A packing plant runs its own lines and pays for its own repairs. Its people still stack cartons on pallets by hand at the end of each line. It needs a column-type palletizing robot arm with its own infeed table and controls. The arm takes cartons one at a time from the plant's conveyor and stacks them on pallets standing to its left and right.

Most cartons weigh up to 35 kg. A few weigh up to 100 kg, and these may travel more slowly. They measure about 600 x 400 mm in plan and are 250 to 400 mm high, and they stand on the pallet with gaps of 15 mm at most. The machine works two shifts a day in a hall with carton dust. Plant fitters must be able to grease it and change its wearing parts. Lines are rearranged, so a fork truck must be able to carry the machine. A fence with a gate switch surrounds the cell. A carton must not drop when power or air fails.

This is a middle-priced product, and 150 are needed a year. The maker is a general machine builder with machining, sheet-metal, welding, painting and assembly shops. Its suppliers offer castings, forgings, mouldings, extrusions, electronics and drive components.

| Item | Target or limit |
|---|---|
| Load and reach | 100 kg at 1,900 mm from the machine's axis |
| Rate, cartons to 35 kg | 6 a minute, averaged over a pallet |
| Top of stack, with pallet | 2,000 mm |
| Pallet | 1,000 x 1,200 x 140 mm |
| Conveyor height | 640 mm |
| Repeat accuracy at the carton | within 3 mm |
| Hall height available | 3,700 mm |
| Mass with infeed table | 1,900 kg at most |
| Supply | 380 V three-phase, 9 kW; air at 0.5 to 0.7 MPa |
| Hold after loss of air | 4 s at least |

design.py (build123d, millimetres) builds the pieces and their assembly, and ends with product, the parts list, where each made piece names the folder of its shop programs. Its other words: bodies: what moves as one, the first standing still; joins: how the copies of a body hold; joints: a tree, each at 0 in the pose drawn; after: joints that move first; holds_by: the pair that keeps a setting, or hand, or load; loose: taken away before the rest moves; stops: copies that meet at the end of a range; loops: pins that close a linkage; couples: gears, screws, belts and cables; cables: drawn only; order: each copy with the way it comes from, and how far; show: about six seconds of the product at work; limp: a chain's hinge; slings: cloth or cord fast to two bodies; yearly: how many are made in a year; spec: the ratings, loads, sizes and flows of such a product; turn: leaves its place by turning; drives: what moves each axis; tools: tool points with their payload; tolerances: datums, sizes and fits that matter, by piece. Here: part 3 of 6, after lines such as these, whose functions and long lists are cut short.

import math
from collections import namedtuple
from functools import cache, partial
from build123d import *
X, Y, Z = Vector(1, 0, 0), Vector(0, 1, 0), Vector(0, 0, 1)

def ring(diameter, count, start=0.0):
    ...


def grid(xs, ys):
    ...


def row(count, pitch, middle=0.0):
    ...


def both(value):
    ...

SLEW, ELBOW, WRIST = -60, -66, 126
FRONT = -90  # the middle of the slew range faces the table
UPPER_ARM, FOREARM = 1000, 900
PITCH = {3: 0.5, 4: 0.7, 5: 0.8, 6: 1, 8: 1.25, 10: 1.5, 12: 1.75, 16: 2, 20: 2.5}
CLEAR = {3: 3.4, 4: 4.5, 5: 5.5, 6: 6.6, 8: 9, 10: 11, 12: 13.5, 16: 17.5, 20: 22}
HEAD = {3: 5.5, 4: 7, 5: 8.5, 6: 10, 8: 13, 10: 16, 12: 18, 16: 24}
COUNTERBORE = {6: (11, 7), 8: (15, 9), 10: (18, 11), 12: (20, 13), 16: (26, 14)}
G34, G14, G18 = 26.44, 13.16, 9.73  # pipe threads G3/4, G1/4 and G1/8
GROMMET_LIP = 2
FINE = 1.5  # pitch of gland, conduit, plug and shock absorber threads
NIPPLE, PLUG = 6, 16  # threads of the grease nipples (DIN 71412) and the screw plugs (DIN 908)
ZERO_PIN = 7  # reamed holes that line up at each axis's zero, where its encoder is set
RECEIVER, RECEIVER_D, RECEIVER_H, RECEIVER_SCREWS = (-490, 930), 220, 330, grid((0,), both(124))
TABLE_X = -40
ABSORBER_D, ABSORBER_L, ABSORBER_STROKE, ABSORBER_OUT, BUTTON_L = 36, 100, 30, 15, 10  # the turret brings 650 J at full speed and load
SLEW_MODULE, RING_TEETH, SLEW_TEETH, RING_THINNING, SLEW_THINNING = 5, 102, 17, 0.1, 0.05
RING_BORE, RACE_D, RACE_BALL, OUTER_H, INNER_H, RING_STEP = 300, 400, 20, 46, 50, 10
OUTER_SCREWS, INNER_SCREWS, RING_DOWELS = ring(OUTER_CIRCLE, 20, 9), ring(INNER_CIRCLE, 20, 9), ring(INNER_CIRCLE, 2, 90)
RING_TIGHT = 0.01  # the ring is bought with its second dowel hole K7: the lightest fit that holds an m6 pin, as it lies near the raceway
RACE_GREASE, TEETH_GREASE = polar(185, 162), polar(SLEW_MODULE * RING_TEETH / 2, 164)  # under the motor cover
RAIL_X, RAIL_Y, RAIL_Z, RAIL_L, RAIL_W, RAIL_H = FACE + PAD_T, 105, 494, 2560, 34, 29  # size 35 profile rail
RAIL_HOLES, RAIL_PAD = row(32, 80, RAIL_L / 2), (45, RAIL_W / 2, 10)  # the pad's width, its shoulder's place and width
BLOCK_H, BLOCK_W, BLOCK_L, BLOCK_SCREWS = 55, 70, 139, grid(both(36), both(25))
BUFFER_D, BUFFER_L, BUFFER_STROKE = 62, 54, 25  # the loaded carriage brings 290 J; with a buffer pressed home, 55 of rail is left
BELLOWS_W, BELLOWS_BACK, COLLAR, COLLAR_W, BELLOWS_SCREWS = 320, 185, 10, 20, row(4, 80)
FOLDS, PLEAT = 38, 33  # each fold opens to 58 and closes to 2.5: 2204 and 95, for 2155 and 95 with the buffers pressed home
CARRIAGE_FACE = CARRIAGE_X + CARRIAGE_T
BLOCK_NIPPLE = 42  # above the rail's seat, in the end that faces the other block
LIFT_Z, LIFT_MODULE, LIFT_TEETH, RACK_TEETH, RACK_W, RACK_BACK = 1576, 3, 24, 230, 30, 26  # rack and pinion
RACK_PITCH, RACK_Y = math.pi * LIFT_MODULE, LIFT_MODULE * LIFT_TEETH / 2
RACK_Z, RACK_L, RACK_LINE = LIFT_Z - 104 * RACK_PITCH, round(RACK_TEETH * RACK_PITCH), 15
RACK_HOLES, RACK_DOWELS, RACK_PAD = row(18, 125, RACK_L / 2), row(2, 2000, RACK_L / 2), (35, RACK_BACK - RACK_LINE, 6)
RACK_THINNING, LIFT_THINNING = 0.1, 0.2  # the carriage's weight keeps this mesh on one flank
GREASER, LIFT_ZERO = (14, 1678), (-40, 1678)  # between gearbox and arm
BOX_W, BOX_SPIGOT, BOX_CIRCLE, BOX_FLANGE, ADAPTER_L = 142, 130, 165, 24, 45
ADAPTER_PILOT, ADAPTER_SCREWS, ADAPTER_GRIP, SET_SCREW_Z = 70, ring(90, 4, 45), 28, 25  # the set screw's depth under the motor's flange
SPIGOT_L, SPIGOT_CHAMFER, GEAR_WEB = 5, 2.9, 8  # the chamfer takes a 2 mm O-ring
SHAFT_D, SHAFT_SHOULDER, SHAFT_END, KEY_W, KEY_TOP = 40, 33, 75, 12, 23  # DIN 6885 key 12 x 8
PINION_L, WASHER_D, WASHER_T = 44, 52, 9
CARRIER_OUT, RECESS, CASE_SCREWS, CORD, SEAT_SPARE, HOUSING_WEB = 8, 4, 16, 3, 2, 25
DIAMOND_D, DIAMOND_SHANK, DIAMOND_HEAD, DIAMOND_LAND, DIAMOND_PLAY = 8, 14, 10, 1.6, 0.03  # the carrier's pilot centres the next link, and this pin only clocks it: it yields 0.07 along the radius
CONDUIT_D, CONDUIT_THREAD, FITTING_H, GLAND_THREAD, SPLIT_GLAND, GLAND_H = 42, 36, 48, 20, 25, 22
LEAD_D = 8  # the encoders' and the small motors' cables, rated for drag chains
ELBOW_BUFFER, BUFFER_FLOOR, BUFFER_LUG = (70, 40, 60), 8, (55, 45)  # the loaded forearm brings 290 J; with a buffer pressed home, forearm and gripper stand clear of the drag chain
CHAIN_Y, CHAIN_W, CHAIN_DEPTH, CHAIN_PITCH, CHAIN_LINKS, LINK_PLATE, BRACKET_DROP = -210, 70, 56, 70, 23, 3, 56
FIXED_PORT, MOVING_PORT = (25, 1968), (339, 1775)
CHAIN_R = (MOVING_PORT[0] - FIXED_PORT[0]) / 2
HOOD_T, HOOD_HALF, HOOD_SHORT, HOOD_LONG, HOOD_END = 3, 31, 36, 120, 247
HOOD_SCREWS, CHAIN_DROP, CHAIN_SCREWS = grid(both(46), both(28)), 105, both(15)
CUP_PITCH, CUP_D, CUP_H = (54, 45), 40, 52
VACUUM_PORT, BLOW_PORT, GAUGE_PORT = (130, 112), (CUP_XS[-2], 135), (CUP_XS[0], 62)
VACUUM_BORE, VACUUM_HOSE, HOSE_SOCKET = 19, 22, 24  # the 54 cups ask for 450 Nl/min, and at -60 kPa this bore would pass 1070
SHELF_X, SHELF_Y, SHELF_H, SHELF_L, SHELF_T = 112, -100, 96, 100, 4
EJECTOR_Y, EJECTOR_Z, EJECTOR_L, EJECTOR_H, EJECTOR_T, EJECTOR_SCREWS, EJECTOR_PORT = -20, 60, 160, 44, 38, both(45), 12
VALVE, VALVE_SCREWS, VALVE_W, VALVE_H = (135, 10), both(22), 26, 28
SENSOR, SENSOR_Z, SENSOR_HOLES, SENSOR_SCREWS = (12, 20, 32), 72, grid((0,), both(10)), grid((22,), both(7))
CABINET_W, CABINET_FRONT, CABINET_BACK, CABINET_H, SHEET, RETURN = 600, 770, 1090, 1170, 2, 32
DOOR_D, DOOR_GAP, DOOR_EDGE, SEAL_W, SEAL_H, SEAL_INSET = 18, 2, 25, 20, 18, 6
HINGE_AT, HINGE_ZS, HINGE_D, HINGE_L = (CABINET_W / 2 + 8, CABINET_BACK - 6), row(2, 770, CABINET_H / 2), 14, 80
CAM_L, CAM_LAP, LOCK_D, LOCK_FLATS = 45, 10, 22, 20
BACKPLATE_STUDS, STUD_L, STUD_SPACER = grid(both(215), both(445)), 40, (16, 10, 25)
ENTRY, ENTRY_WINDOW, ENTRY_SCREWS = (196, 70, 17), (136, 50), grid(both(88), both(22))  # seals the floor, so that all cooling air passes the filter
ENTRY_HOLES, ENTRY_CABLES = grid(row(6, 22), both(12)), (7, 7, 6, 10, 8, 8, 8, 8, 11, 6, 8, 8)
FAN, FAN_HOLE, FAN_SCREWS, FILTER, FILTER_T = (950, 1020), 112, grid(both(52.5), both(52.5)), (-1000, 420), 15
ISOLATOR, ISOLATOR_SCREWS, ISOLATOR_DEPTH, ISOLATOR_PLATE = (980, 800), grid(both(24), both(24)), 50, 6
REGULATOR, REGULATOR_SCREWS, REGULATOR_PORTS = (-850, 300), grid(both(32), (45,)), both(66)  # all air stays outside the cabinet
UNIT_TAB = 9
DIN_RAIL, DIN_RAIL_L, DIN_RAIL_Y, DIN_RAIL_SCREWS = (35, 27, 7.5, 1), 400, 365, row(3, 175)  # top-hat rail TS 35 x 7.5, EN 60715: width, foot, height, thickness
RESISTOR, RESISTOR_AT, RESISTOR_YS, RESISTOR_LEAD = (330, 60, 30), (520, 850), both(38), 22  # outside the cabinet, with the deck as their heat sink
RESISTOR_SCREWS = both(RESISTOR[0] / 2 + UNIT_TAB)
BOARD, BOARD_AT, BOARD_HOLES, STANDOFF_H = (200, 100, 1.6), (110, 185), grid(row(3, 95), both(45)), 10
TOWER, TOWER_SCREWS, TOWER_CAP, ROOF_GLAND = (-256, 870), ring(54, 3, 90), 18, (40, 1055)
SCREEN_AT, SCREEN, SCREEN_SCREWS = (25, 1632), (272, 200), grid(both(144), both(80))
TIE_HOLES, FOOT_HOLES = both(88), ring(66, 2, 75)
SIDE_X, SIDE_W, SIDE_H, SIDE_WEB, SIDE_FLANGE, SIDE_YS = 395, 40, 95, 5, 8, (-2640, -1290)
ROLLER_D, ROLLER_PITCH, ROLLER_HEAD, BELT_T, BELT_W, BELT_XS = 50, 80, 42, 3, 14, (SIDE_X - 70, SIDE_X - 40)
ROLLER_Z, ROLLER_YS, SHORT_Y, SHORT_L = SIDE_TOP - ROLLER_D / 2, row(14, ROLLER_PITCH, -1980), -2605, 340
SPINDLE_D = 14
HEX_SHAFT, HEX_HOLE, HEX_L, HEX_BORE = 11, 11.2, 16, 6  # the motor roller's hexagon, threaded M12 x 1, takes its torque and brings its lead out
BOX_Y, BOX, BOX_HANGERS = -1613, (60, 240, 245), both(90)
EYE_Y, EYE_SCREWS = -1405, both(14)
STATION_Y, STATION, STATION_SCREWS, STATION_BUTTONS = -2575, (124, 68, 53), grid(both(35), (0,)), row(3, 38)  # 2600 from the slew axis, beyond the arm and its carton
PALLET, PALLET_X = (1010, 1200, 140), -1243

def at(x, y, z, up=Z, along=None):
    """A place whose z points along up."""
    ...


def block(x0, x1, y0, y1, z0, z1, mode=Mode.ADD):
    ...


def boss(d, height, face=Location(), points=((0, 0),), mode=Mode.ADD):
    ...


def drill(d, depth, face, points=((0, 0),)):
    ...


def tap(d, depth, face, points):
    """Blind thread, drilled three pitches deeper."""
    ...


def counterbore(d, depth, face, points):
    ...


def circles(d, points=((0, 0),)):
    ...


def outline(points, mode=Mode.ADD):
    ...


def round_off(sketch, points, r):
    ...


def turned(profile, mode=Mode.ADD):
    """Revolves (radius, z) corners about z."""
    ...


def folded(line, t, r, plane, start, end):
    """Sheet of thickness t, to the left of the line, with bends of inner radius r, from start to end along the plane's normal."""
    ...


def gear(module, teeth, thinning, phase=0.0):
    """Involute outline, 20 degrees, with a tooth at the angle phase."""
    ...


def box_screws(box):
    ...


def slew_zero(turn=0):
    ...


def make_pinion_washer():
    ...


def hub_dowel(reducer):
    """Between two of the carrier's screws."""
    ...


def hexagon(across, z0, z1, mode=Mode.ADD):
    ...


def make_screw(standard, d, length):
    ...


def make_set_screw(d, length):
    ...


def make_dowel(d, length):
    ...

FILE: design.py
def make_diamond_pin():
    """The shank is pressed in below z = 0; the head is relieved towards x, and bears on two lands."""
    r, head, half = DIAMOND_D / 2, (DIAMOND_D - DIAMOND_PLAY) / 2, DIAMOND_LAND / 2
    waist = half + r * math.tan(math.radians(30))
    with BuildPart() as pin:
        turned([(0, -DIAMOND_SHANK), (r - 1, -DIAMOND_SHANK), (r, 1 - DIAMOND_SHANK), (r, 0), (head, 0), (head, DIAMOND_HEAD - 2), (head - 1, DIAMOND_HEAD), (0, DIAMOND_HEAD)])
        with BuildSketch():
            Rectangle(2 * DIAMOND_D, 2 * DIAMOND_D)
            outline([(waist, 0), (half, r), (-half, r), (-waist, 0), (-half, -r), (half, -r)], Mode.SUBTRACT)
        extrude(amount=DIAMOND_HEAD, mode=Mode.SUBTRACT)
    return pin.part


def make_nut(d, across, height):
    with BuildPart() as nut:
        hexagon(across, 0, height)
        drill(d, height, at(0, 0, height))
    return nut.part


def make_sleeve(d, bore, length):
    with BuildPart() as sleeve:
        boss(d, -length)
        drill(bore, length, Location())
    return sleeve.part


def make_washer(d, bore, t):
    with BuildPart() as washer:
        boss(d, t)
        drill(bore, t, at(0, 0, t))
    return washer.part


def make_grommet(hole, bore, t):
    r, lip = hole / 2, GROMMET_LIP
    with BuildPart() as grommet:
        turned([(bore / 2, lip), (r + 1, lip), (r + lip, 0), (r, 0), (r, -t), (r + lip, -t), (r + 1, -t - lip), (bore / 2, -t - lip)])
    return grommet.part


def make_earth_stud():
    with BuildPart() as stud:
        turned([(0, -10), (3, -10), (3, 0), (7, 0), (7, 7), (3, 7), (3, 18), (0, 18)])
        hexagon(10, 7, 12)
    return stud.part


def make_nipple(angled=False):
    across, height = (9, 12.5) if angled else (7, 3)
    neck = at(across / 2, 0, 8, X) if angled else at(0, 0, height)
    with BuildPart(mode=Mode.PRIVATE) as cone:
        turned([(0, 0), (3, 0), (2.45, 1.4), (2.45, 2.8), (3.25, 3.8), (3.25, 4.9), (1.6, 7.5), (1, 7.5), (1, 7), (0, 7)])
        with Locations((0, 0, 6.6)):
            Sphere(0.9)  # the ball that closes it
    with BuildPart() as nipple:
        turned([(0, 0), (0, -5.5), (NIPPLE / 2 - 0.6, -5.5), (NIPPLE / 2, -4.9), (NIPPLE / 2, 0)])
        with BuildSketch():
            RegularPolygon(across / 2, 6, major_radius=False, rotation=30)
        extrude(amount=height)
        with Locations(neck):
            add(cone.part)
        drill(2.5, 5.5 + neck.position.Z, at(0, 0, neck.position.Z))
    return nipple.part


def make_screw_plug():
    with BuildPart() as plug:
        turned([(0, -12), (PLUG / 2 - 1, -12), (PLUG / 2, -11), (PLUG / 2, 0), (10.5, 0), (10.5, 2.5), (10, 3), (0, 3)])
        hexagon(8, -4.5, 3, Mode.SUBTRACT)
    return plug.part


def make_lift_buffer():
    r, end = BUFFER_D / 2, 0.36 * BUFFER_D
    with BuildPart() as buffer:
        with BuildSketch(Plane.XZ):
            with BuildLine():
                Polyline((end, BUFFER_L), (0, BUFFER_L), (0, -16), (6, -16), (6, 0), (end, 0))
                ThreePointArc((end, 0), (r, BUFFER_L / 2), (end, BUFFER_L))
            make_face()
        revolve(axis=Axis.Z)
    return buffer.part


def make_elbow_buffer():
    width, height, length = ELBOW_BUFFER
    with BuildPart() as buffer:
        with BuildSketch():
            RectangleRounded(width, height, 3)
            circles(CLEAR[8])
        extrude(amount=length)
        drill(HEAD[8] + 1, length - BUFFER_FLOOR, at(0, 0, length))
    return buffer.part


def make_absorber_body():
    with BuildPart() as body:
        boss(ABSORBER_D, -ABSORBER_L, at(0, 0, ABSORBER_OUT))
        drill(12.06, 2 * ABSORBER_STROKE + 10, at(0, 0, ABSORBER_OUT))
    return body.part


def make_absorber_rod():
    neck, tip = ABSORBER_OUT + ABSORBER_STROKE, ABSORBER_OUT + ABSORBER_STROKE + BUTTON_L
    with BuildPart() as rod:
        turned([(0, -ABSORBER_OUT), (6, -ABSORBER_OUT), (6, neck), (11, neck), (11, tip - 2), (4, tip), (0, tip)])
    return rod.part


def make_greaser_body():
    with BuildPart() as body:
        block(*both(8), *both(10), 0, BLOCK_H)
        boss(NIPPLE, -8)
    return body.part


def make_greaser_pad():
    with BuildPart() as felt:
        block(8, RACK_Y - LIFT_MODULE - GREASER[0], *both(10), BLOCK_H - RACK_W, BLOCK_H)
    return felt.part


def make_o_ring(reducer):
    with BuildPart() as seal:
        Torus(reducer.pilot / 2 - 0.8 * CORD + CORD / 2, CORD / 2)
    return seal.part


def make_motor_seal(motor):
    with BuildPart() as seal:
        Torus(motor.spigot / 2 + 1, 1)
    return seal.part


def make_gland(thread):
    r, bore = thread / 2, LEAD_D / 2 + 0.1 if thread == SPLIT_GLAND else thread / 2 - 3.5
    with BuildPart() as gland:
        turned([(bore, -9), (r, -9), (r, 0), (r + 1.5, 0), (r + 1.5, GLAND_H - 4), (r - 2, GLAND_H), (bore, GLAND_H)])
        hexagon(thread + 4, 0, 4)
        hexagon(thread + 4, 8, 16)
        drill(2 * bore, GLAND_H, at(0, 0, GLAND_H))
    return gland.part


def make_conduit_fitting(height=FITTING_H):
    bore, outer = CONDUIT_THREAD / 2 - 3, CONDUIT_D / 2 + 4.5
    collar = [(outer - 2, 6), (outer - 2, 9), (outer, 9), (outer, height - 12), (outer + 1, height - 12), (outer + 1, height), (CONDUIT_D / 2 + 0.5, height), (CONDUIT_D / 2 + 0.5, 18), (bore, 14)] if height > 6 else [(bore + 2, 6), (bore, 4)]
    with BuildPart() as fitting:
        turned([(bore, -10), (CONDUIT_THREAD / 2, -10), (CONDUIT_THREAD / 2, 0), (outer, 0), (outer, 6), *collar])
    return fitting.part


def make_hoist_ring():
    with BuildPart() as hoist:
        turned([(0, -18), (8, -18), (8, 0), (21, 0), (21, 10), (17, 14), (17, 44), (13, 48), (0, 48)])
        with BuildSketch(Plane.XY.offset(30)):  # the hanging link
            with Locations((0, -30)):
                SlotCenterToCenter(30, 58, rotation=90)
                SlotCenterToCenter(30, 32, rotation=90, mode=Mode.SUBTRACT)
        link = extrude(amount=6, both=True, mode=Mode.PRIVATE)
        add(link.fillet(4, link.edges().filter_by(Axis.Z, reverse=True)))
    return hoist.part


# ---- Bought parts: drives
def motor_sockets(motor):
    """Power, then encoder."""
    return [at(side * 0.2 * motor.frame, motor.frame / 2 + 5, z, Y, Z) for side, z in ((-1, round(0.62 * motor.body)), (1, motor.body - 16))]


def motor_body(motor, z0, z1):
    with BuildSketch(Plane.XY.offset(z0)) as section:
        Rectangle(motor.frame, motor.frame)
        chamfer(section.vertices(), 0.16 * motor.frame)
        circles(HEAD[motor.screw] + 5, ring(motor.circle, 4, 45))
        with PolarLocations(motor.circle / 2, 4, 45):
            Rectangle(motor.frame, HEAD[motor.screw] + 5, align=(Align.MIN, Align.CENTER), mode=Mode.SUBTRACT)
    extrude(section.sketch, z1 - z0)


def motor_flange(motor, z0, z1):
    with BuildSketch(Plane.XY.offset(z0)) as plan:
        Rectangle(motor.frame, motor.frame)
        Circle(motor.circle / 2 + HEAD[motor.screw] / 2 + 3, mode=Mode.INTERSECT)
    extrude(plan.sketch, z1 - z0)


def make_stator(motor):
    with BuildPart() as stator:
        motor_flange(motor, 0, motor.flange)
        motor_body(motor, motor.flange, motor.body)
        boss(motor.spigot - 0.04, -SPIGOT_L)
        drill(CLEAR[motor.screw], motor.flange, at(0, 0, motor.flange), ring(motor.circle, 4, 45))
        for socket in motor_sockets(motor):
            boss(motor.plug + 6, -12, socket)
            boss(motor.plug, 10, socket)
        drill(motor.shaft + 0.06, motor.body + SPIGOT_L, at(0, 0, motor.body))
        drill(motor.frame / 2 + 1, motor.body - 34, at(0, 0, motor.body - 14))
    return stator.part


def motor_key(motor, play, z0, z1, mode):
    half = (3 if motor.shaft < 30 else 5) + play
    block(0, motor.shaft / 2 + 2.5 + 10 * play, -half, half, z0, z1, mode)


def make_rotor(motor):
    with BuildPart() as rotor:
        shaft, core, end = motor.shaft / 2, motor.frame / 4, motor.body + motor.brake + motor.cap / 2
        turned([(0, -motor.reach), (shaft - 1, -motor.reach), (shaft, 1 - motor.reach), (shaft, 20.1), (core, 20.1), (core, motor.body - 14.1), (shaft, motor.body - 14.1), (shaft, end), (0, end)])
        motor_key(motor, 0, 3 - motor.reach, -10, Mode.ADD)
        tap(6, 16, at(0, 0, -motor.reach, -Z), [(0, 0)])
    return rotor.part


def make_brake(motor):
    with BuildPart() as brake:
        motor_body(motor, motor.body, motor.body + motor.brake)
        drill(motor.shaft + 1, motor.brake, at(0, 0, motor.body + motor.brake))
    return brake.part


def make_encoder(motor):
    z, r = motor.body + motor.brake, 0.32 * motor.frame
    with BuildPart() as encoder:
        if motor.frame > 100:
            motor_body(motor, z, z + 8)
            turned([(0, z), (r, z), (r, z + motor.cap - 6), (r - 6, z + motor.cap), (0, z + motor.cap)])
        else:
            motor_body(motor, z, z + motor.cap)
        boss(motor.shaft + 1, motor.cap / 2 + 1, at(0, 0, z), mode=Mode.SUBTRACT)
    return encoder.part


PLUG_RISE, PLUG_REACH, PLUG_L = 34, 46, 40


def make_angle_plug():
    with BuildPart() as plug:
        turned([(11, 0), (15, 0), (15, 16), (12, 18), (12, PLUG_RISE + 8), (8, PLUG_RISE + 12), (0, PLUG_RISE + 12), (0, 12), (11, 12)])
        boss(21, PLUG_REACH - 14, at(0, 0, PLUG_RISE, X))
        boss(26, -14, at(PLUG_REACH, 0, PLUG_RISE, X))
    return plug.part


def make_straight_plug():
    with BuildPart() as plug:
        turned([(8, 0), (11, 0), (11, 14), (9, 15), (9, 28), (10, 28), (10, PLUG_L - 4), (6, PLUG_L), (0, PLUG_L), (0, 12), (8, 12)])
    return plug.part


def planet_room(box):
    return box.length - box.motor.reach - 12


def make_gearbox_housing(box):
    joint, hub = box.length - ADAPTER_L, box.motor.shaft / 2 + 10.03
    with BuildPart() as housing:
        with BuildSketch():
            RectangleRounded(BOX_W, BOX_W, 8, box.turn)
            circles(CLEAR[10], box_screws(box))
        extrude(amount=BOX_FLANGE)
        turned([(0, -15), (BOX_SPIGOT / 2 - 1, -15), (BOX_SPIGOT / 2 - 0.02, -14), (BOX_SPIGOT / 2 - 0.02, 0), (BOX_W / 2 - 2, 0), (BOX_W / 2 - 2, joint), (0, joint)])
        boss(ADAPTER_PILOT - 0.04, 4, at(0, 0, joint))
        tap(8, 14, at(0, 0, joint), ADAPTER_SCREWS)
        turned([(0, -15), (25.03, -15), (25.03, 10), (52, 10), (52, planet_room(box)), (hub, planet_room(box)), (hub, box.length), (0, box.length)], Mode.SUBTRACT)
    return housing.part


def set_screw_seat(box, r):
    """Opposite the key."""
    return at(-r, 0, box.length - SET_SCREW_Z, -X)


def make_gearbox_adapter(box):
    """Goes on after the gearbox's own screws are tight."""
    motor, joint, top = box.motor, box.length - ADAPTER_L, at(0, 0, box.length)
    with BuildPart() as adapter:
        motor_flange(motor, joint, box.length)
        drill(ADAPTER_PILOT, 5, at(0, 0, joint, -Z))
        drill(motor.shaft + 22, ADAPTER_L, top)
        drill(motor.spigot, SPIGOT_L + 1, top)
        drill(CLEAR[8], ADAPTER_L, top, ADAPTER_SCREWS)
        drill(COUNTERBORE[8][0], ADAPTER_L - ADAPTER_GRIP, top, ADAPTER_SCREWS)
        tap(motor.screw, 2 * motor.screw + 2, top, ring(motor.circle, 4, 45))
        drill(8, motor.frame / 2, set_screw_seat(box, motor.frame / 2))
    return adapter.part


def make_gearbox_output(box):
    top = planet_room(box) - 0.1
    with BuildPart() as output:
        turned([(0, -SHAFT_END), (SHAFT_D / 2 - 1, -SHAFT_END), (SHAFT_D / 2, 1 - SHAFT_END), (SHAFT_D / 2, -SHAFT_SHOULDER), (25, -SHAFT_SHOULDER), (25, 10.1), (50, 10.1), (50, top), (10, top), (10, top - 25), (0, top - 25)])
        block(0, KEY_TOP, *both(KEY_W / 2), 3 - SHAFT_END, -SHAFT_SHOULDER - 3)
        tap(12, 28, at(0, 0, -SHAFT_END, -Z), [(0, 0)])
    return output.part


def keyed_hub(motor, outer, top, face, stem, stem_end):
    """An input gear that bottoms on the motor's shaft; face is the height of the motor's flange."""
    floor = face - motor.reach
    turned([(0, stem_end), (stem, stem_end), (stem, floor - 9), (outer, floor - 9), (outer, top), (motor.shaft / 2, top), (motor.shaft / 2, floor), (0, floor)])
    motor_key(motor, 0.01, floor, top, Mode.SUBTRACT)


def make_gearbox_sun(box):
    with BuildPart() as sun:
        keyed_hub(box.motor, box.motor.shaft / 2 + 10, box.length - 6, box.length, 9, planet_room(box) - 22)
        drill(6, 11, set_screw_seat(box, box.motor.shaft / 2 + 10))
    return sun.part


def reducer_heights(reducer):
    """The case's lower end, and the two ends of the pin ring."""
    low = -reducer.flange_t - reducer.below
    return low, low + 19, reducer.above - 14


def make_reducer_case(reducer):
    (low, ring_low, ring_high), pilot, bore = reducer_heights(reducer), reducer.pilot / 2 - 0.02, reducer.carrier / 2 + 5
    groove = reducer.pilot / 2 - 0.8 * CORD
    with BuildPart() as case:
        turned([(bore, low), (pilot, low), (pilot, -reducer.flange_t), (reducer.flange / 2, -reducer.flange_t), (reducer.flange / 2, 0), (pilot, 0), (pilot, 6), (groove, 6), (groove, 10), (pilot, 10),
                (pilot, reducer.above - 1), (pilot - 1, reducer.above), (bore, reducer.above), (bore, ring_high), (bore - 8, ring_high), (bore - 8, ring_low), (bore, ring_low)])
        drill(CLEAR[reducer.screw], reducer.flange_t, Location(), ring(reducer.circle, CASE_SCREWS))
    return case.part


def make_reducer_ring(reducer, height, play):
    """A main bearing, or the shaft seal."""
    with BuildPart() as race:
        boss(reducer.carrier + 10, height)
        drill(reducer.carrier + play, height, at(0, 0, height))
    return race.part


def make_reducer_carrier(reducer):
    (low, ring_low, ring_high), r = reducer_heights(reducer), reducer.carrier / 2 - 0.02
    face = low - CARRIER_OUT
    with BuildPart() as carrier:
        turned([(0, face), (r - 0.5, face), (r, face + 0.5), (r, ring_low - 0.1), (r - 3.1, ring_low - 0.1), (r - 3.1, ring_high + 0.1), (r, ring_high + 0.1), (r, reducer.above - 2), (11, reducer.above - 2), (11, face + 25), (0, face + 25)])
        tap(10, 17, at(0, 0, face, -Z), ring(reducer.hub_circle, reducer.hub_count))
        drill(8, 12, at(0, 0, face, -Z), [(x, -y) for x, y in hub_dowel(reducer)])
        drill(PLUG, 25, at(0, 0, face, -Z))
    return carrier.part


def make_reducer_input(reducer):
    end = -10
    with BuildPart() as wheel:
        keyed_hub(reducer.motor, reducer.motor.shaft / 2 + 7, reducer.room - 6, reducer.room, 10, end)
        drill(CLEAR[6], reducer.room, at(0, 0, end, -Z))
        drill(COUNTERBORE[6][0], reducer.room - reducer.motor.reach - GEAR_WEB - end, at(0, 0, end, -Z))
    return wheel.part


def make_ring_outer():
    with BuildPart() as outer:
        extrude(gear(SLEW_MODULE, RING_TEETH, RING_THINNING, SLEW + 180 + 180 / RING_TEETH), OUTER_H, dir=Z)
        drill(RACE_D + 2, OUTER_H, at(0, 0, OUTER_H))
        with Locations((0, 0, (OUTER_H + RING_STEP) / 2)):
            Torus(RACE_D / 2, RACE_BALL / 2 + 0.1, mode=Mode.SUBTRACT)
        counterbore(12, OUTER_H, at(0, 0, OUTER_H), OUTER_SCREWS)
        drill(ZERO_PIN, 15, at(0, 0, OUTER_H), slew_zero(FRONT))
    return outer.part


def make_ring_inner():
    with BuildPart() as inner:
        boss(RACE_D - 2, INNER_H)
        with Locations((0, 0, (OUTER_H - RING_STEP) / 2)):  # the row of balls
            Torus(RACE_D / 2, RACE_BALL / 2)
        drill(RING_BORE, INNER_H, at(0, 0, INNER_H))
        top = at(0, 0, INNER_H)
        drill(CLEAR[12], INNER_H, top, INNER_SCREWS)
        drill(12, 22, top, RING_DOWELS[:1])
        drill(12 - RING_TIGHT, 22, top, RING_DOWELS[1:])  # holds the dowel that stands in the turntable's slot
        drill(CLEAR[NIPPLE], INNER_H - (OUTER_H - RING_STEP) / 2, top, [RACE_GREASE])  # down to the row of balls
    return inner.part


def rail_bar(x0, x1, play, mode):
    w, n, h = RAIL_W / 2 + play, 12.5 + play, RAIL_H
    half = [(w, -play), (w, 13), (n, 17), (n, 20), (w, 23), (w, h - 1.5 + play), (w - 1.5, h + play)]
    with BuildSketch(Plane.YZ.offset(x0)) as section:
        outline(half + [(-y, z) for y, z in half[::-1]])
    extrude(section.sketch, x1 - x0, mode=mode)


def sunk_holes(height, points):
    """Takes M8 screws, whose heads bear 17 above the seat."""
    drill(CLEAR[8], height, at(0, 0, height), points)
    drill(14, height - 17, at(0, 0, height), points)


def make_lift_rail():
    with BuildPart() as rail:
        rail_bar(0, RAIL_L, 0, Mode.ADD)
        sunk_holes(RAIL_H, grid(RAIL_HOLES, (0,)))
    return rail.part


def make_lift_block():
    with BuildPart() as runner:
        block(*both(53), *both(BLOCK_W / 2), 7.5, BLOCK_H)
        block(*both(BLOCK_L / 2), *both(BLOCK_W / 2 - 1), 7.5, BLOCK_H - 2.5)
        rail_bar(*both(BLOCK_L / 2), 0.15, Mode.SUBTRACT)
        drill(8, 12, at(0, 0, BLOCK_H), BLOCK_SCREWS)
        drill(NIPPLE, 8, at(BLOCK_L / 2, 0, BLOCK_NIPPLE, X))
    return runner.part

def make_rack():
    flank, gap, m = math.tan(math.radians(20)), RACK_PITCH / 4 + RACK_THINNING / 2, LIFT_MODULE
    tooth = [(gap - 1.25 * m * flank, -1.25 * m), (gap + m * flank, m), (RACK_PITCH - gap - m * flank, m), (RACK_PITCH - gap + 1.25 * m * flank, -1.25 * m)]
    with BuildPart() as rack:
        with BuildSketch():
            outline([(0, -RACK_BACK), (0, -1.25 * m), *[(k * RACK_PITCH + x, y) for k in range(RACK_TEETH) for x, y in tooth], (RACK_L, -1.25 * m), (RACK_L, -RACK_BACK)])
        extrude(amount=RACK_W)
        sunk_holes(RACK_W, grid(RACK_HOLES, (-RACK_LINE,)))
        drill(8, RACK_W, at(0, 0, RACK_W), grid(RACK_DOWELS, (-RACK_LINE,)))
    return rack.part


# ---- Bought parts: bellows and drag chain
def bellows_section(z, inset, wall):
    half, back, front = BELLOWS_W / 2 - inset, BELLOWS_BACK, CARRIAGE_FACE + COLLAR_W - inset
    corners = [(back, -half), (front, -half), (front, half), (back, half), (back, half - wall), (front - wall, half - wall), (front - wall, wall - half), (back, wall - half)]
    return Wire.make_polygon([(x, y, z) for x, y in corners])


def make_bellows(length, stacked):
    """Its lowest six folds lie stacked under the weight of the others."""
    hanging = 2 * FOLDS - 12
    zs = [stacked * k / 12 for k in range(12)] + [stacked + (length - stacked) * (k / hanging) ** 1.12 for k in range(hanging + 1)]
    insets = [math.sqrt(PLEAT**2 - (zs[k] - zs[k - 1]) ** 2) if k % 2 else 0 for k in range(len(zs))]
    with BuildPart() as bellows:
        add(Solid.make_loft([bellows_section(z, inset, 2) for z, inset in zip(zs, insets)], ruled=True))
    return bellows.part


def make_bellows_frame():
    with BuildPart() as frame:
        extrude(Face(bellows_section(0, 0, COLLAR_W)), COLLAR, dir=Z)
        drill(CLEAR[5], COLLAR_W, at(CARRIAGE_FACE + COLLAR_W, 0, 0, X), grid(BELLOWS_SCREWS, (COLLAR / 2,)))
    return frame.part


def chain_pins(lift=0.0):
    """Down the fixed leg, round the loop and up the moving leg, one pitch apart."""
    first, last = [Vector(x, z - CHAIN_DROP - BRACKET_DROP) for x, z in (FIXED_PORT, MOVING_PORT)]

    def track(run, down):
        turn = min(max((run - down) / CHAIN_R, 0), math.pi)
        return first + Vector(CHAIN_R * (1 - math.cos(turn)), max(-run, -down, run - 2 * down - math.pi * CHAIN_R) - CHAIN_R * math.sin(turn))

    down = CHAIN_LINKS * CHAIN_PITCH / 4
    for _ in range(6):
        run, pins = 0, [first]
        for _ in range(CHAIN_LINKS):
            for _ in range(4):
                run += CHAIN_PITCH - (track(run, down) - pins[-1]).length
            pins.append(track(run, down))
        down += (pins[-1].Y - last.Y - lift) / 2
    return pins


def chain_headings(lift=0.0):
    pins = chain_pins(lift)
    return [math.degrees(math.atan2((b - a).X, (a - b).Y)) % 360 - 90 if (b - a).X > 1e-6 else math.copysign(90, (b - a).Y) for a, b in zip(pins, pins[1:])]


def chain_bends(lift=0.0):
    headings = chain_headings(lift)
    return [b - a for a, b in zip([-90, *headings], headings)]


def link_plates(outer, x, length):
    """A pair of side plates: round at the pin at x, and cut back for the next link at the far end."""
    r, way = CHAIN_DEPTH / 2, math.copysign(1, length)
    with BuildSketch(*[Plane.XY.offset(side * (CHAIN_W / 2 - LINK_PLATE * (0.5 if outer else 1.5))) for side in both(1)]) as plates:
        with Locations((x, 0)):
            Circle(r)
            outline([(0, -r), (length - 18 * way, -r), (length - 18 * way, r), (0, r)])
        circles(CHAIN_DEPTH + 1, [(x + length, 0)])
        circles(20.2 if outer else 12, [(x, 0)])
    extrude(plates.sketch, LINK_PLATE / 2 - 0.1 * outer, both=True)


def make_chain_link():
    with BuildPart() as link:
        link_plates(False, 0, CHAIN_PITCH)
        link_plates(True, CHAIN_PITCH, -CHAIN_PITCH)
        for side in both(1):
            block(*row(2, 10, CHAIN_PITCH / 2), *both(CHAIN_DEPTH / 2), side * (CHAIN_W / 2 - 2 * LINK_PLATE), side * (CHAIN_W / 2 - 0.1))
            block(*row(2, 22, CHAIN_PITCH / 2), side * (CHAIN_DEPTH / 2 - 5), side * CHAIN_DEPTH / 2, *both(CHAIN_W / 2 - 2 * LINK_PLATE))
    return link.part


CHAIN_MOUNT = at(BRACKET_DROP, HOOD_HALF, 0, Y, Z)


def make_chain_bracket(outer):
    """Stands on its pin along x, and is screwed to the hood on its +y side."""
    top = BRACKET_DROP + 14
    with BuildPart() as bracket:
        link_plates(outer, 0, CHAIN_PITCH)
        block(30, top, -CHAIN_DEPTH / 2, HOOD_HALF, *both(CHAIN_W / 2))
        block(30, top, -CHAIN_DEPTH / 2, HOOD_HALF - 8, *both(CHAIN_W / 2 - 2 * LINK_PLATE), Mode.SUBTRACT)
        drill(6, 8, CHAIN_MOUNT, grid(CHAIN_SCREWS, (0,)))
    return bracket.part


def make_chain_pivot():
    with BuildPart() as pivot:
        turned([(0, -LINK_PLATE), (6, -LINK_PLATE), (6, 0), (10, 0), (10, LINK_PLATE - 0.5), (9, LINK_PLATE), (0, LINK_PLATE)])
    return pivot.part


# ---- Bought parts: gripper
def make_cup_stem():
    with BuildPart() as stem:
        turned([(3, 9), (G14 / 2, 9), (G14 / 2, 0), (8, 0), (8, -5), (11, -5), (11, -12), (6, -12), (6, -22), (3, -22)])
        hexagon(17, -5, 0)
        drill(6, 5, Location())
    return stem.part


def make_cup():
    r = CUP_D / 2
    with BuildPart() as cup:
        turned([(6, -12), (11, -12), (11, -29), (r - 1, -36), (r, -38), (r - 1, -41), (15, -45), (r, -CUP_H + 1), (r, -CUP_H), (r - 2, -CUP_H), (12, -45), (r - 3, -38), (6, -29)])
    return cup.part


def make_ejector():
    vacuum = at(EJECTOR_L / 2 + EJECTOR_PORT, 0, VACUUM_PORT[0] - SHELF_X - SHELF_T, X)
    with BuildPart() as ejector:
        block(*both(EJECTOR_L / 2), *both(EJECTOR_H / 2), 0, EJECTOR_T)
        boss(32, 45, at(-EJECTOR_L / 2, 0, EJECTOR_T / 2, -X))  # silencer
        boss(16, EJECTOR_PORT, at(VALVE[1] - EJECTOR_Y, 0, EJECTOR_T))  # air inlet
        boss(VACUUM_HOSE + 5, -EJECTOR_PORT, vacuum)
        drill(VACUUM_HOSE, EJECTOR_PORT, vacuum)
        drill(CLEAR[4], EJECTOR_T, at(0, 0, EJECTOR_T), grid(EJECTOR_SCREWS, (0,)))
    return ejector.part


def make_valve(holes, coils):
    end = holes[1] + 6
    with BuildPart() as valve:
        block(*both(VALVE_W / 2), *both(end), 0, VALVE_H)
        for side in coils:
            block(*both(VALVE_W / 2 - 2), side * end, side * (end + 22), 4, VALVE_H + 2)
        drill(CLEAR[4], VALVE_H, at(0, 0, VALVE_H), grid((0,), holes))
    return valve.part


def make_vacuum_fitting():
    """A swivel elbow over a non-return valve, drawn open."""
    mouth = at(0, -HOSE_SOCKET, EJECTOR_Z, -Y)
    with BuildPart() as fitting:
        turned([(0, -12), (G34 / 2, -12), (G34 / 2, 0), (15, 0), (15, EJECTOR_Z + 14), (12, EJECTOR_Z + 17), (0, EJECTOR_Z + 17)])
        hexagon(32, 0, 16)
        boss(VACUUM_HOSE + 5, -HOSE_SOCKET, mouth)
        drill(VACUUM_BORE + 1, EJECTOR_Z + 24, at(0, 0, EJECTOR_Z + 12))
        drill(VACUUM_BORE, HOSE_SOCKET, mouth)
        drill(VACUUM_HOSE, EJECTOR_PORT, mouth)
    return fitting.part


def make_check_fitting(tube):
    """A push-in fitting over a non-return valve, drawn open."""
    with BuildPart() as fitting:
        turned([(3, -9), (G14 / 2, -9), (G14 / 2, 0), (8, 0), (8, 34), (tube / 2, 34), (tube / 2, 18), (3, 18)])
        hexagon(17, 0, 14)
        drill(6, 14, at(0, 0, 14))
    return fitting.part


def make_gauge():
    with BuildPart() as gauge:
        boss(G18, -8)
        hexagon(12, 0, 8)
        with Locations(at(0, 0, 24, X)):
            Cylinder(18, 18)
    return gauge.part


def make_carton_sensor():
    """Screwed to the bracket by its side; its lens looks along -y."""
    t, w, h = SENSOR
    with BuildPart() as sensor:
        block(*both(w / 2), *both(h / 2), 0, t)
        boss(10, 2, at(0, -h / 2, t / 2, -Y))
        drill(4, t - 2, at(0, 0, 0, -Z), SENSOR_HOLES)
    return sensor.part


def make_lamp_base(d, pole, foot):
    with BuildPart() as base:
        turned([(0, 0), (foot / 2, 0), (foot / 2, 5), (d / 4, 5), (d / 4, pole - d), (d / 2, pole - 0.9 * d), (d / 2, pole), (0, pole)])
        if foot > d:
            drill(CLEAR[4], 5, at(0, 0, 5), TOWER_SCREWS)
        else:
            boss(5, -7)
    return base.part


def make_lamp_lens(d, height):
    with BuildPart() as lens:
        turned([(0, 0), (d / 2, 0), (d / 2, height - 1), (d / 2 - 1, height), (0, height)])
    return lens.part


# ---- Bought parts: cabinet, panel and table
def make_unit(unit):
    w, h, d = unit.size
    with BuildPart() as case:
        block(*both(w / 2), *both(h / 2), 0, d)
        block(*both(min(w, 60) / 2), *both(h / 2 + 2 * UNIT_TAB), 0, 3)
        block(*both(w / 2 - 4), 4 - h / 2, 22 - h / 2, d, d + 12)  # plug-in terminals
        drill(CLEAR[5], 3, at(0, 0, 3), grid((0,), both(h / 2 + UNIT_TAB)))
    return case.part


def make_din_rail():
    width, foot, height, t = DIN_RAIL
    half = [(foot / 2, 0), (foot / 2, height - t), (width / 2, height - t)]
    with BuildPart() as rail:
        folded([(-y, z) for y, z in half[::-1]] + half, t, 0.8, Plane.YZ, *both(DIN_RAIL_L / 2))
        drill(CLEAR[5], t, at(0, 0, t), grid(DIN_RAIL_SCREWS, (0,)))
    return rail.part


def make_rail_unit(unit):
    """Its back lies on the top-hat rail, and its clip reaches behind both of the rail's lips."""
    (w, h, d), (width, _, height, t) = unit.size, DIN_RAIL
    with BuildPart() as case:
        block(*both(w / 2), *both(h / 2), height - 4, d - 12)
        block(*both(w / 2), *both(h / 2 - 18), d - 12, d)  # the terminals lie in the two steps
        block(*both(w / 2), *both(width / 2), height - t, height, Mode.SUBTRACT)
        block(*both(w / 2), *both(width / 2 - 0.8), 0, height, Mode.SUBTRACT)
    return case.part


def make_resistor():
    length, width, height = RESISTOR
    with BuildPart() as resistor:
        block(*both(length / 2), *both(width / 2), 0, height)
        for y in row(6, 9):
            block(*both(length / 2), *row(2, 4, y), height - 2, height, Mode.SUBTRACT)
        block(*both(length / 2 + 2 * UNIT_TAB), *both(width / 2), 0, 3)
        drill(CLEAR[5], 3, at(0, 0, 3), grid(RESISTOR_SCREWS, (0,)))
    return resistor.part


def make_cable_entry():
    """The frame with its slit inserts, which go round a cable that has its plug on."""
    with BuildPart() as entry:
        with BuildSketch():
            RectangleRounded(*ENTRY[:2], 6)
            circles(CLEAR[5], ENTRY_SCREWS)
            for hole, d in zip(ENTRY_HOLES, ENTRY_CABLES):
                circles(d + 0.2, [hole])
        extrude(amount=ENTRY[2])
    return entry.part


def make_weld_stud():
    with BuildPart() as stud:
        turned([(0, 0), (4.5, 0), (4.5, 1), (3.6, 1), (3.6, 2), (4, 2), (4, STUD_L - 0.7), (3.3, STUD_L), (0, STUD_L)])
    return stud.part


def make_standoff():
    with BuildPart() as standoff:
        hexagon(5.5, 0, STANDOFF_H)
        boss(3, -5)
        drill(3, 7, at(0, 0, STANDOFF_H))
    return standoff.part


def make_fan():
    with BuildPart() as fan:
        with BuildSketch():
            RectangleRounded(120, 120, 5)
            circles(CLEAR[4], FAN_SCREWS)
            with PolarLocations(38, 8):
                SlotOverall(32, 14, mode=Mode.SUBTRACT)
        extrude(amount=25)
    return fan.part


def make_filter():
    with BuildPart() as grille:
        with BuildSketch():
            RectangleRounded(120, 120, 5)
            circles(CLEAR[4], FAN_SCREWS)
            with Locations(*grid((0,), row(7, 11))):
                SlotOverall(76, 6, mode=Mode.SUBTRACT)
        extrude(amount=FILTER_T)
    return grille.part


def make_regulator():
    """Shut-off valve, filter regulator and pressure switch in a row on their bracket."""
    with BuildPart() as unit:
        block(*both(42), -20, 55, 0, 3)
        block(*both(27), *both(27), 3, 58)
        block(*REGULATOR_PORTS, *both(20), 3, 50)
        boss(48, 95, at(0, -27, 32, -Y))  # bowl
        boss(10, 110, at(0, -27, 32, -Y))  # drain
        boss(40, 55, at(0, 27, 32, Y))  # setting knob
        boss(30, 18, at(46, 0, 50))  # the shut-off valve's knob
        drill(CLEAR[5], 3, at(0, 0, 3), REGULATOR_SCREWS)
    return unit.part


def make_receiver():
    r = RECEIVER_D / 2
    with BuildPart() as receiver:
        with BuildSketch(Plane.XZ) as half:
            outline([(0, 0), (r, 0), (r, RECEIVER_H), (10, RECEIVER_H), (10, RECEIVER_H + 35), (0, RECEIVER_H + 35)])
            round_off(half, [(r, RECEIVER_H)], 50)
        revolve(axis=Axis.Z)
        block(*both(30), *both(r + 28), 0, 4)
        boss(20, r + 20, at(0, 0, 90, X))  # outlet
        drill(CLEAR[10], 4, at(0, 0, 4), RECEIVER_SCREWS)
    return receiver.part


def make_hinge_half(side):
    """The lower half bears the pin, and its leaf lies on the cabinet; the upper half's leaf lies on the door."""
    leaf = CABINET_W / 2 - HINGE_AT[0]
    with BuildPart() as half:
        boss(HINGE_D, side * HINGE_L / 2)
        block(leaf, leaf + 4, side * 2, side * 20, side * 2, side * HINGE_L / 2)
        if side < 0:
            boss(8, 29)
        else:
            drill(8.1, 31, at(0, 0, 0, -Z))
    return half.part


def make_door_seal():
    width, height = CABINET_W - 2 * SEAL_INSET, CABINET_H - 2 * (DOOR_EDGE + SEAL_INSET)
    with BuildPart() as seal:
        with BuildSketch():
            RectangleRounded(width, height, SEAL_W + 5)
            RectangleRounded(width - 2 * SEAL_W, height - 2 * SEAL_W, 5, mode=Mode.SUBTRACT)
        extrude(amount=SEAL_H / 2, both=True)
    return seal.part


def make_lock_housing():
    with BuildPart() as housing:
        with BuildSketch():
            Circle(LOCK_D / 2)
            Rectangle(LOCK_D, LOCK_FLATS, mode=Mode.INTERSECT)
        extrude(amount=0.2 - DOOR_D - SHEET)
        turned([(0, 0), (14, 0), (14, 2), (12, 4), (0, 4)])
        drill(14.06, DOOR_D + 10, at(0, 0, 4))
    return housing.part


def make_lock_cam():
    """The insert with its cam, which bears behind the shell's return."""
    grip, rise = DOOR_D + SHEET, 2
    with BuildPart() as cam:
        with BuildSketch(Plane.XY.offset(-grip - rise)) as plan:
            with Locations(((CAM_L - 9) / 2, 0)):
                RectangleRounded(CAM_L + 9, 18, 6)
        extrude(plan.sketch, -rise)
        extrude(plan.sketch, rise, taper=65)  # the ramp that draws the door onto its seal
        boss(14, grip + rise - 4, at(0, 0, -grip - rise))
        block(*both(3.5), *both(3.5), -4, 3)  # for the key
    return cam.part


def make_isolator():
    with BuildPart() as switch:
        block(*both(29), *both(29), -ISOLATOR_DEPTH, 0)
        drill(8.1, 12, Location())
        drill(4, 12, Location(), ISOLATOR_SCREWS)
    return switch.part


def make_isolator_handle():
    with BuildPart() as handle:  # plate, knob and shaft in one
        with BuildSketch():
            RectangleRounded(64, 64, 3)
            circles(CLEAR[4], ISOLATOR_SCREWS)
        extrude(amount=ISOLATOR_PLATE)
        boss(38, ISOLATOR_PLATE + 3)
        with BuildSketch():
            SlotOverall(44, 10, rotation=90)
        extrude(amount=ISOLATOR_PLATE + 26)
        boss(8, -12)
    return handle.part


def make_screen():
    w, h = SCREEN
    with BuildPart() as screen:
        block(*both(w / 2 + 16), *both(h / 2 + 12), -12, 0)
        block(*both(w / 2), *both(h / 2), 0, 34)
        block(-8, w / 2 - 8, -h / 2 + 42, h / 2 - 8, 34, 52)
        drill(4, 9, Location(), SCREEN_SCREWS)
        drill(4, 8, at(-62, 0, 34), grid(both(37.5), both(37.5)))  # VESA 75
        for x in both(w / 2 - 50):  # clamps
            block(*row(2, 20, x), h / 2 - 6, h / 2 - 1, 34, 38)
            block(*row(2, 20, x), 1 - h / 2, 6 - h / 2, 34, 38)
        for x, width in ((30, 22), (62, 16), (102, 34)):  # sockets, and the supply's terminals
            block(*row(2, width, x), -h / 2 + 42, -h / 2 + 54, 38, 49, Mode.SUBTRACT)
    return screen.part


def make_button(head):
    with BuildPart() as button:
        turned([(0, 14), (11, 14), (11, 0), (15, 0), (15, -10), (head / 2, -14), (head / 2, -24), (head / 2 - 5, -28), (0, -28)])
    return button.part


def make_flush_button():
    with BuildPart() as button:
        turned([(0, 14), (11, 14), (11, 0), (14.5, 0), (14.5, -10), (12, -11), (12, -10), (0, -10)])
    return button.part


def make_contact_block():
    with BuildPart() as contacts:
        boss(40, 16)
        block(*both(15), *both(20), 16, 48)
        drill(22, 14, at(0, 0, 14))
    return contacts.part


def make_station():
    with BuildPart() as box:
        with BuildSketch():
            RectangleRounded(*STATION[:2], 6)
        extrude(amount=STATION[2])
        fillet(box.edges().group_by(Axis.Z)[-1], 3)
        drill(22, 14, at(0, 0, STATION[2]), grid(STATION_BUTTONS, (0,)))
        drill(5, 9, at(0, 0, 0, -Z), STATION_SCREWS)
    return box.part


def make_foot():
    with BuildPart() as foot:
        turned([(0, 0), (52, 0), (52, 8), (44, 18), (26, 28), (14, 32), (14, 42), (8, 42), (8, 140), (0, 140)])
        hexagon(24, 44, 56)
        boss(22, 25, points=FOOT_HOLES)
        drill(11, 25, at(0, 0, 25), FOOT_HOLES)
    return foot.part


def make_roller(length, head):
    r, end, bore = ROLLER_D / 2, length - 5, SPINDLE_D / 2 + 0.03
    floor, rim = ROLLER_HEAD / 2, r - 2
    grooves = [corner for z in (SIDE_X + x for x in BELT_XS) for corner in ((rim, z - 0.1), (floor, z - 0.1), (floor, z + BELT_W + 0.1), (rim, z + BELT_W + 0.1))]
    drive = [(r, end - head), (rim, end - head), *grooves, (rim, end)] if head else [(r, end)]
    with BuildPart() as roller:
        turned([(bore, 5), (r, 5), *drive, (bore, end)])
    return roller.part


def make_spindle(length):
    with BuildPart() as spindle:
        boss(SPINDLE_D, length)
        for face in (at(0, 0, length), at(0, 0, 0, -Z)):
            drill(8, 15, face)
    return spindle.part


def make_motor_spindle(length):
    with BuildPart() as spindle:
        hexagon(HEX_SHAFT, -HEX_L, 0)
        boss(12, -HEX_L, mode=Mode.INTERSECT)
        boss(SPINDLE_D, length)
        drill(8, 15, at(0, 0, length))
        drill(HEX_BORE, 3 * HEX_L, at(0, 0, -HEX_L, -Z))
    return spindle.part


def make_roller_belt():
    with BuildPart() as belt:
        with BuildSketch():
            SlotCenterToCenter(ROLLER_PITCH, ROLLER_HEAD + 2 * BELT_T)
            SlotCenterToCenter(ROLLER_PITCH, ROLLER_HEAD, mode=Mode.SUBTRACT)
        extrude(amount=BELT_W)
    return belt.part


def make_junction_box():
    depth, width, height = BOX
    with BuildPart() as box:
        block(20, depth, *both(width / 2), -height, 0)
        block(17, 20, *both(width / 2 - 4), 4 - height, -12)
        block(-10, 20, *both(width / 2), -3, 0)
        boss(16, 8, at(17, 0, 50 - height, -X), grid(both(width / 2 - 30), (0,)))
        drill(CLEAR[6], 3, Location(), grid((0,), BOX_HANGERS))
    return box.part


def make_photocell():
    with BuildPart() as eye:
        block(-8, 14, *both(22), 0, 3)
        block(8, 26, *both(20), 3, 56)
        drill(CLEAR[5], 3, at(0, 0, 3), grid((0,), EYE_SCREWS))
    return eye.part


def make_pallet():
    w, d, h = PALLET
    with BuildPart() as pallet:
        with BuildSketch(Plane.XY.offset(h - 40)):
            RectangleRounded(w, d, 25)
        extrude(amount=40)
        with BuildSketch(Plane.XY.offset(h - 40)):
            with Locations(*grid(row(3, (w - 170) / 2), row(3, (d - 170) / 2))):
                RectangleRounded(166, 166, 23)
        extrude(amount=40 - h, taper=6)
    return pallet.part


def make_carton(size):
    w, d, h = size
    with BuildPart() as carton:
        block(*both(w / 2), *both(d / 2), 0, h)
        fillet(carton.edges(), 4)
        block(*both(w / 2 if w > d else 1.5), *both(1.5 if w > d else d / 2), h - 3, h, Mode.SUBTRACT)  # where the flaps meet
    return carton.part


# ---- The parts list: every piece with its body, its places and what it is
TURRET = Rot(0, 0, SLEW)
LOWER = TURRET * Pos(UPPER_ARM, 0) * Rot(0, 0, ELBOW)
HAND = LOWER * Pos(FOREARM, 0) * Rot(0, 0, WRIST)
TABLE = Pos(TABLE_X, 0)
LINKS = [f"chain link {k + 1}" for k in range(CHAIN_LINKS)]
ROLLS, CAMS, RODS = [f"roller {k + 1}" for k in range(len(ROLLER_YS) - 1)] + ["conveyor", "short roller"], ["lower lock", "upper lock"], ["left absorber", "right absorber"]
FRAMES = {"base": Location(), "turret": TURRET, "carriage": TURRET, "slew pinion": TURRET, "slew rotor": TURRET, "lift pinion": TURRET, "lift rotor": TURRET, "elbow rotor": TURRET,
          "forearm": LOWER, "wrist rotor": LOWER, "gripper": HAND, **{link: TURRET for link in LINKS}, **{body: Location() for body in ("door", *CAMS, *RODS, *ROLLS, "carton")}}
WHITE, BLACK, SLATE, BRIGHT, ALUMINIUM = "#e4e4e2 paint", "#1c1c20 paint", "#33364a paint", "zinc steel", "aluminium"
S235, S355, DC01, ALLOY = "mild steel S235", "structural steel S355", "steel DC01", "aluminium 6061-T6"
Part = namedtuple("Part", "bodies make places entry")
PARTS = {}


def listed(name, body, make, places, entry):
    places = places if isinstance(places, list) else [places]
    bodies = body if isinstance(body, list) else [body] * len(places)
    PARTS[name] = Part(bodies, make, [FRAMES[b] * p for b, p in zip(bodies, places)], entry)


def made(name, body, make, places, finish, material=S235):
    listed(name, body, make, places, {"folder": make.__name__[5:], "material": material, "finish": finish})


def bought(name, body, make, places, title, finish, grams, material="steel", **more):
    listed(name, body, make, places, {"bought": title, "material": material, "finish": finish, "grams": grams, **more})


def spread(face, points):
    return [place * Pos(*p) for place in (face if isinstance(face, list) else [face]) for p in points]


def screws(name, body, d, length, face, points=((0, 0),), standard="ISO4762", finish="blackened steel"):
    listed(name, body, partial(make_screw, standard, d, length), spread(face, points), {"bought": f"{standard} M{d}x{length}", "finish": finish})


def buttons(name, body, d, length, face, points=((0, 0),)):
    screws(name, body, d, length, face, points, "ISO7380", BRIGHT)


def dowels(name, body, d, length, face, points):
    listed(name, body, partial(make_dowel, d, length), spread(face, points), {"bought": f"ISO2338 {d}x{length}"})


def threads(d, depth, face=Location(), points=((0, 0),), male=False, pitch=None):
    """From the face into its -z."""
    spot = lambda place, z: [round(v, 3) for v in (place * Pos(0, 0, z)).position]
    return [{"male": male, "d": d, "pitch": pitch or PITCH[d], "from": spot(p, 0), "to": spot(p, -depth)} for p in spread(face, points)]


def servo(axis, motor, body, place):
    share = lambda part: round(motor.grams * part)
    sockets = [t for s in motor_sockets(motor) for t in threads(motor.plug, 10, s * Pos(0, 0, 10), male=True, pitch=1)]
    bought(f"{axis} motor stator", body, partial(make_stator, motor), place, motor.name, BLACK, share(0.58 if motor.brake else 0.72), threads=sockets)
    bought(f"{axis} motor rotor", f"{axis.lower()} rotor", partial(make_rotor, motor), place, motor.name, "ground steel", share(0.24), threads=threads(6, 16, at(0, 0, -motor.reach, -Z)))
    if motor.brake:
        bought(f"{axis} motor brake", body, partial(make_brake, motor), place, motor.name, "#2c2c30 paint", share(0.14))
    bought(f"{axis} motor encoder", body, partial(make_encoder, motor), place, motor.name, ALUMINIUM if motor.brake else "#3a3c44 plastic", share(0.04), "aluminium")
    plug, title, finish = (make_angle_plug, "keyed right-angle motor plug M22", "#3f4634 paint") if motor.brake else (make_straight_plug, "keyed motor plug M16", "nickel")
    bought(f"{axis} motor plug", body, plug, [place * s for s in motor_sockets(motor)], title, finish, 70 if motor.brake else 35, "aluminium", threads=threads(motor.plug, 12, at(0, 0, 0, -Z), pitch=1))
    screws(f"{axis} motor screw", body, motor.screw, {6: 16, 8: 25, 12: 40}[motor.screw], place * Pos(0, 0, motor.flange), ring(motor.circle, 4, 45))


def pinion_drive(axis, box, body, place, output, make):
    """Motor, gearbox and pinion; the gearbox comes out towards the motor's side with its pinion on."""
    motor, wheel = box.motor, f"{axis.lower()} pinion"
    tapped = threads(motor.screw, 2 * motor.screw + 2, at(0, 0, box.length), ring(motor.circle, 4, 45))
    joint, shaft = at(0, 0, box.length - ADAPTER_L), motor.shaft / 2
    bought(f"{axis} gearbox housing", body, partial(make_gearbox_housing, box), place, box.name, "#3a3a3e paint", round(0.55 * box.grams), threads=threads(8, 14, joint, ADAPTER_SCREWS))
    bought(f"{axis} motor adapter", body, partial(make_gearbox_adapter, box), place, f"motor adapter, size 142 to a {motor.frame} motor", "#3a3a3e paint", round(0.14 * box.grams), "aluminium", threads=tapped)
    screws(f"{axis} adapter screw", body, 8, 40, place * joint * Pos(0, 0, ADAPTER_GRIP), ADAPTER_SCREWS)
    bought(f"{axis} gearbox output", wheel, partial(make_gearbox_output, box), output, box.name, "ground steel", round(0.28 * box.grams), threads=threads(12, 28, at(0, 0, -SHAFT_END, -Z)))
    bought(f"{axis} gearbox sun", f"{axis.lower()} rotor", partial(make_gearbox_sun, box), place, box.name, "ground steel", round(0.03 * box.grams), threads=threads(6, 10, set_screw_seat(box, shaft + 10)))
    listed(f"{axis} set screw", f"{axis.lower()} rotor", partial(make_set_screw, 6, 8), place * set_screw_seat(box, shaft + 8), {"bought": "ISO4026 M6x8", "finish": "blackened steel"})
    screws(f"{axis} gearbox screw", body, 10, 40, place * Pos(0, 0, BOX_FLANGE), box_screws(box))
    made(f"{axis} pinion", wheel, make, output * Pos(0, 0, -SHAFT_SHOULDER), "blackened steel", "case-hardening steel 16MnCr5")
    end = output * at(0, 0, -SHAFT_SHOULDER - PINION_L, -Z)
    made(f"{axis} pinion washer", wheel, make_pinion_washer, end, "blackened steel", "steel C45")
    screws(f"{axis} pinion screw", wheel, 12, 35, end * Pos(0, 0, WASHER_T), standard="ISO10642")
    servo(axis, motor, body, place * Pos(0, 0, box.length))


def cycloid_drive(axis, reducer, body, place, driven, output, web, length):
    (low, ring_low, ring_high), grams = reducer_heights(reducer), lambda part: round(reducer.grams * part)
    face, circle = at(0, 0, low - CARRIER_OUT, -Z), ring(reducer.hub_circle, reducer.hub_count)
    bought(f"{axis} reducer case", body, partial(make_reducer_case, reducer), place, reducer.name, "ground steel", grams(0.34))
    bought(f"{axis} main bearing", body, partial(make_reducer_ring, reducer, 12, 0.04), [place * Pos(0, 0, z) for z in (ring_low - 12, ring_high)], reducer.name, "ground steel", grams(0.03), "bearing steel")
    bought(f"{axis} shaft seal", body, partial(make_reducer_ring, reducer, 6, 0), place * Pos(0, 0, low), reducer.name, "black rubber", 20, "rubber NBR")
    bought(f"{axis} O-ring", body, partial(make_o_ring, reducer), place * Pos(0, 0, 8), reducer.name, "black rubber", 3, "rubber NBR")
    bought(f"{axis} reducer carrier", driven, partial(make_reducer_carrier, reducer), output, reducer.name, "ground steel", grams(0.55), threads=threads(10, 17, face, circle) + threads(PLUG, 25, face, pitch=FINE))
    bought(f"{axis} input gear", f"{axis.lower()} rotor", partial(make_reducer_input, reducer), place, reducer.name, "ground steel", grams(0.05))
    screws(f"{axis} gear screw", f"{axis.lower()} rotor", 6, 20, place * at(0, 0, reducer.room - reducer.motor.reach - GEAR_WEB, -Z))
    screws(f"{axis} case screw", body, reducer.screw, reducer.screw_l, place * at(0, 0, -reducer.flange_t, -Z), ring(reducer.circle, CASE_SCREWS), finish=BRIGHT)
    pin = output * Pos(*hub_dowel(reducer)[0], low - CARRIER_OUT) * Rot(0, 0, 180 / reducer.hub_count)  # its lands stand across the radius
    bought(f"{axis} carrier dowel", driven, make_diamond_pin, pin, f"diamond pin, hardened, head {DIAMOND_D} f7 x {DIAMOND_HEAD}, shank {DIAMOND_D} m6 x {DIAMOND_SHANK}", "ground steel", 8)
    plugs(f"{axis} drain plug", driven, output * face)
    listed(f"{axis} motor seal", body, partial(make_motor_seal, reducer.motor), place * Pos(0, 0, reducer.room - 0.8), {"bought": f"ORING {reducer.motor.spigot}x2"})
    screws(f"{axis} carrier screw", driven, 10, length, output * face * Pos(0, 0, web), circle)
    servo(axis, reducer.motor, body, place * Pos(0, 0, reducer.room))


def behind(screw, depth):
    """The places of the nuts on each copy of a screw."""
    return [place * at(0, 0, -depth, -Z) for place in PARTS[screw].places]


def glands(name, body, places, thread=GLAND_THREAD):
    title = f"split cable gland M{thread} x 1.5 with an insert for {LEAD_D} mm" if thread == SPLIT_GLAND else f"cable gland M{thread} x 1.5"
    bought(name, body, partial(make_gland, thread), places, title, "black plastic", thread - 8, "PA6", threads=threads(thread, 9, male=True, pitch=FINE))


def nipples(name, body, places, angled=False):
    title = f"grease nipple M6, DIN 71412 {'C, 90 degrees' if angled else 'A, straight'}"
    bought(name, body, partial(make_nipple, angled), places, title, BRIGHT, 8.3 if angled else 3.1, threads=threads(NIPPLE, 5.5, male=True))


def plugs(name, body, places):
    bought(name, body, make_screw_plug, places, "screw plug M16 x 1.5 with a moulded-in seal, hexagon socket 8", BRIGHT, 22, threads=threads(PLUG, 12, male=True, pitch=FINE))


def grommets(name, body, places, hole, bore, t):
    bought(name, body, partial(make_grommet, hole, bore, t), places, f"rubber grommet for a {hole} mm hole, {hole} x {bore}, {t} mm panel", "black rubber", hole * (t + 6) // 70, "rubber EPDM", flexible=True)


def fittings(name, body, places, height=FITTING_H, title="conduit fitting M36 x 1.5 for 42 mm conduit"):
    bought(name, body, partial(make_conduit_fitting, height), places, title, "#26262a plastic", 15 + height // 2, "PA6", threads=threads(CONDUIT_THREAD, 10, male=True, pitch=FINE))
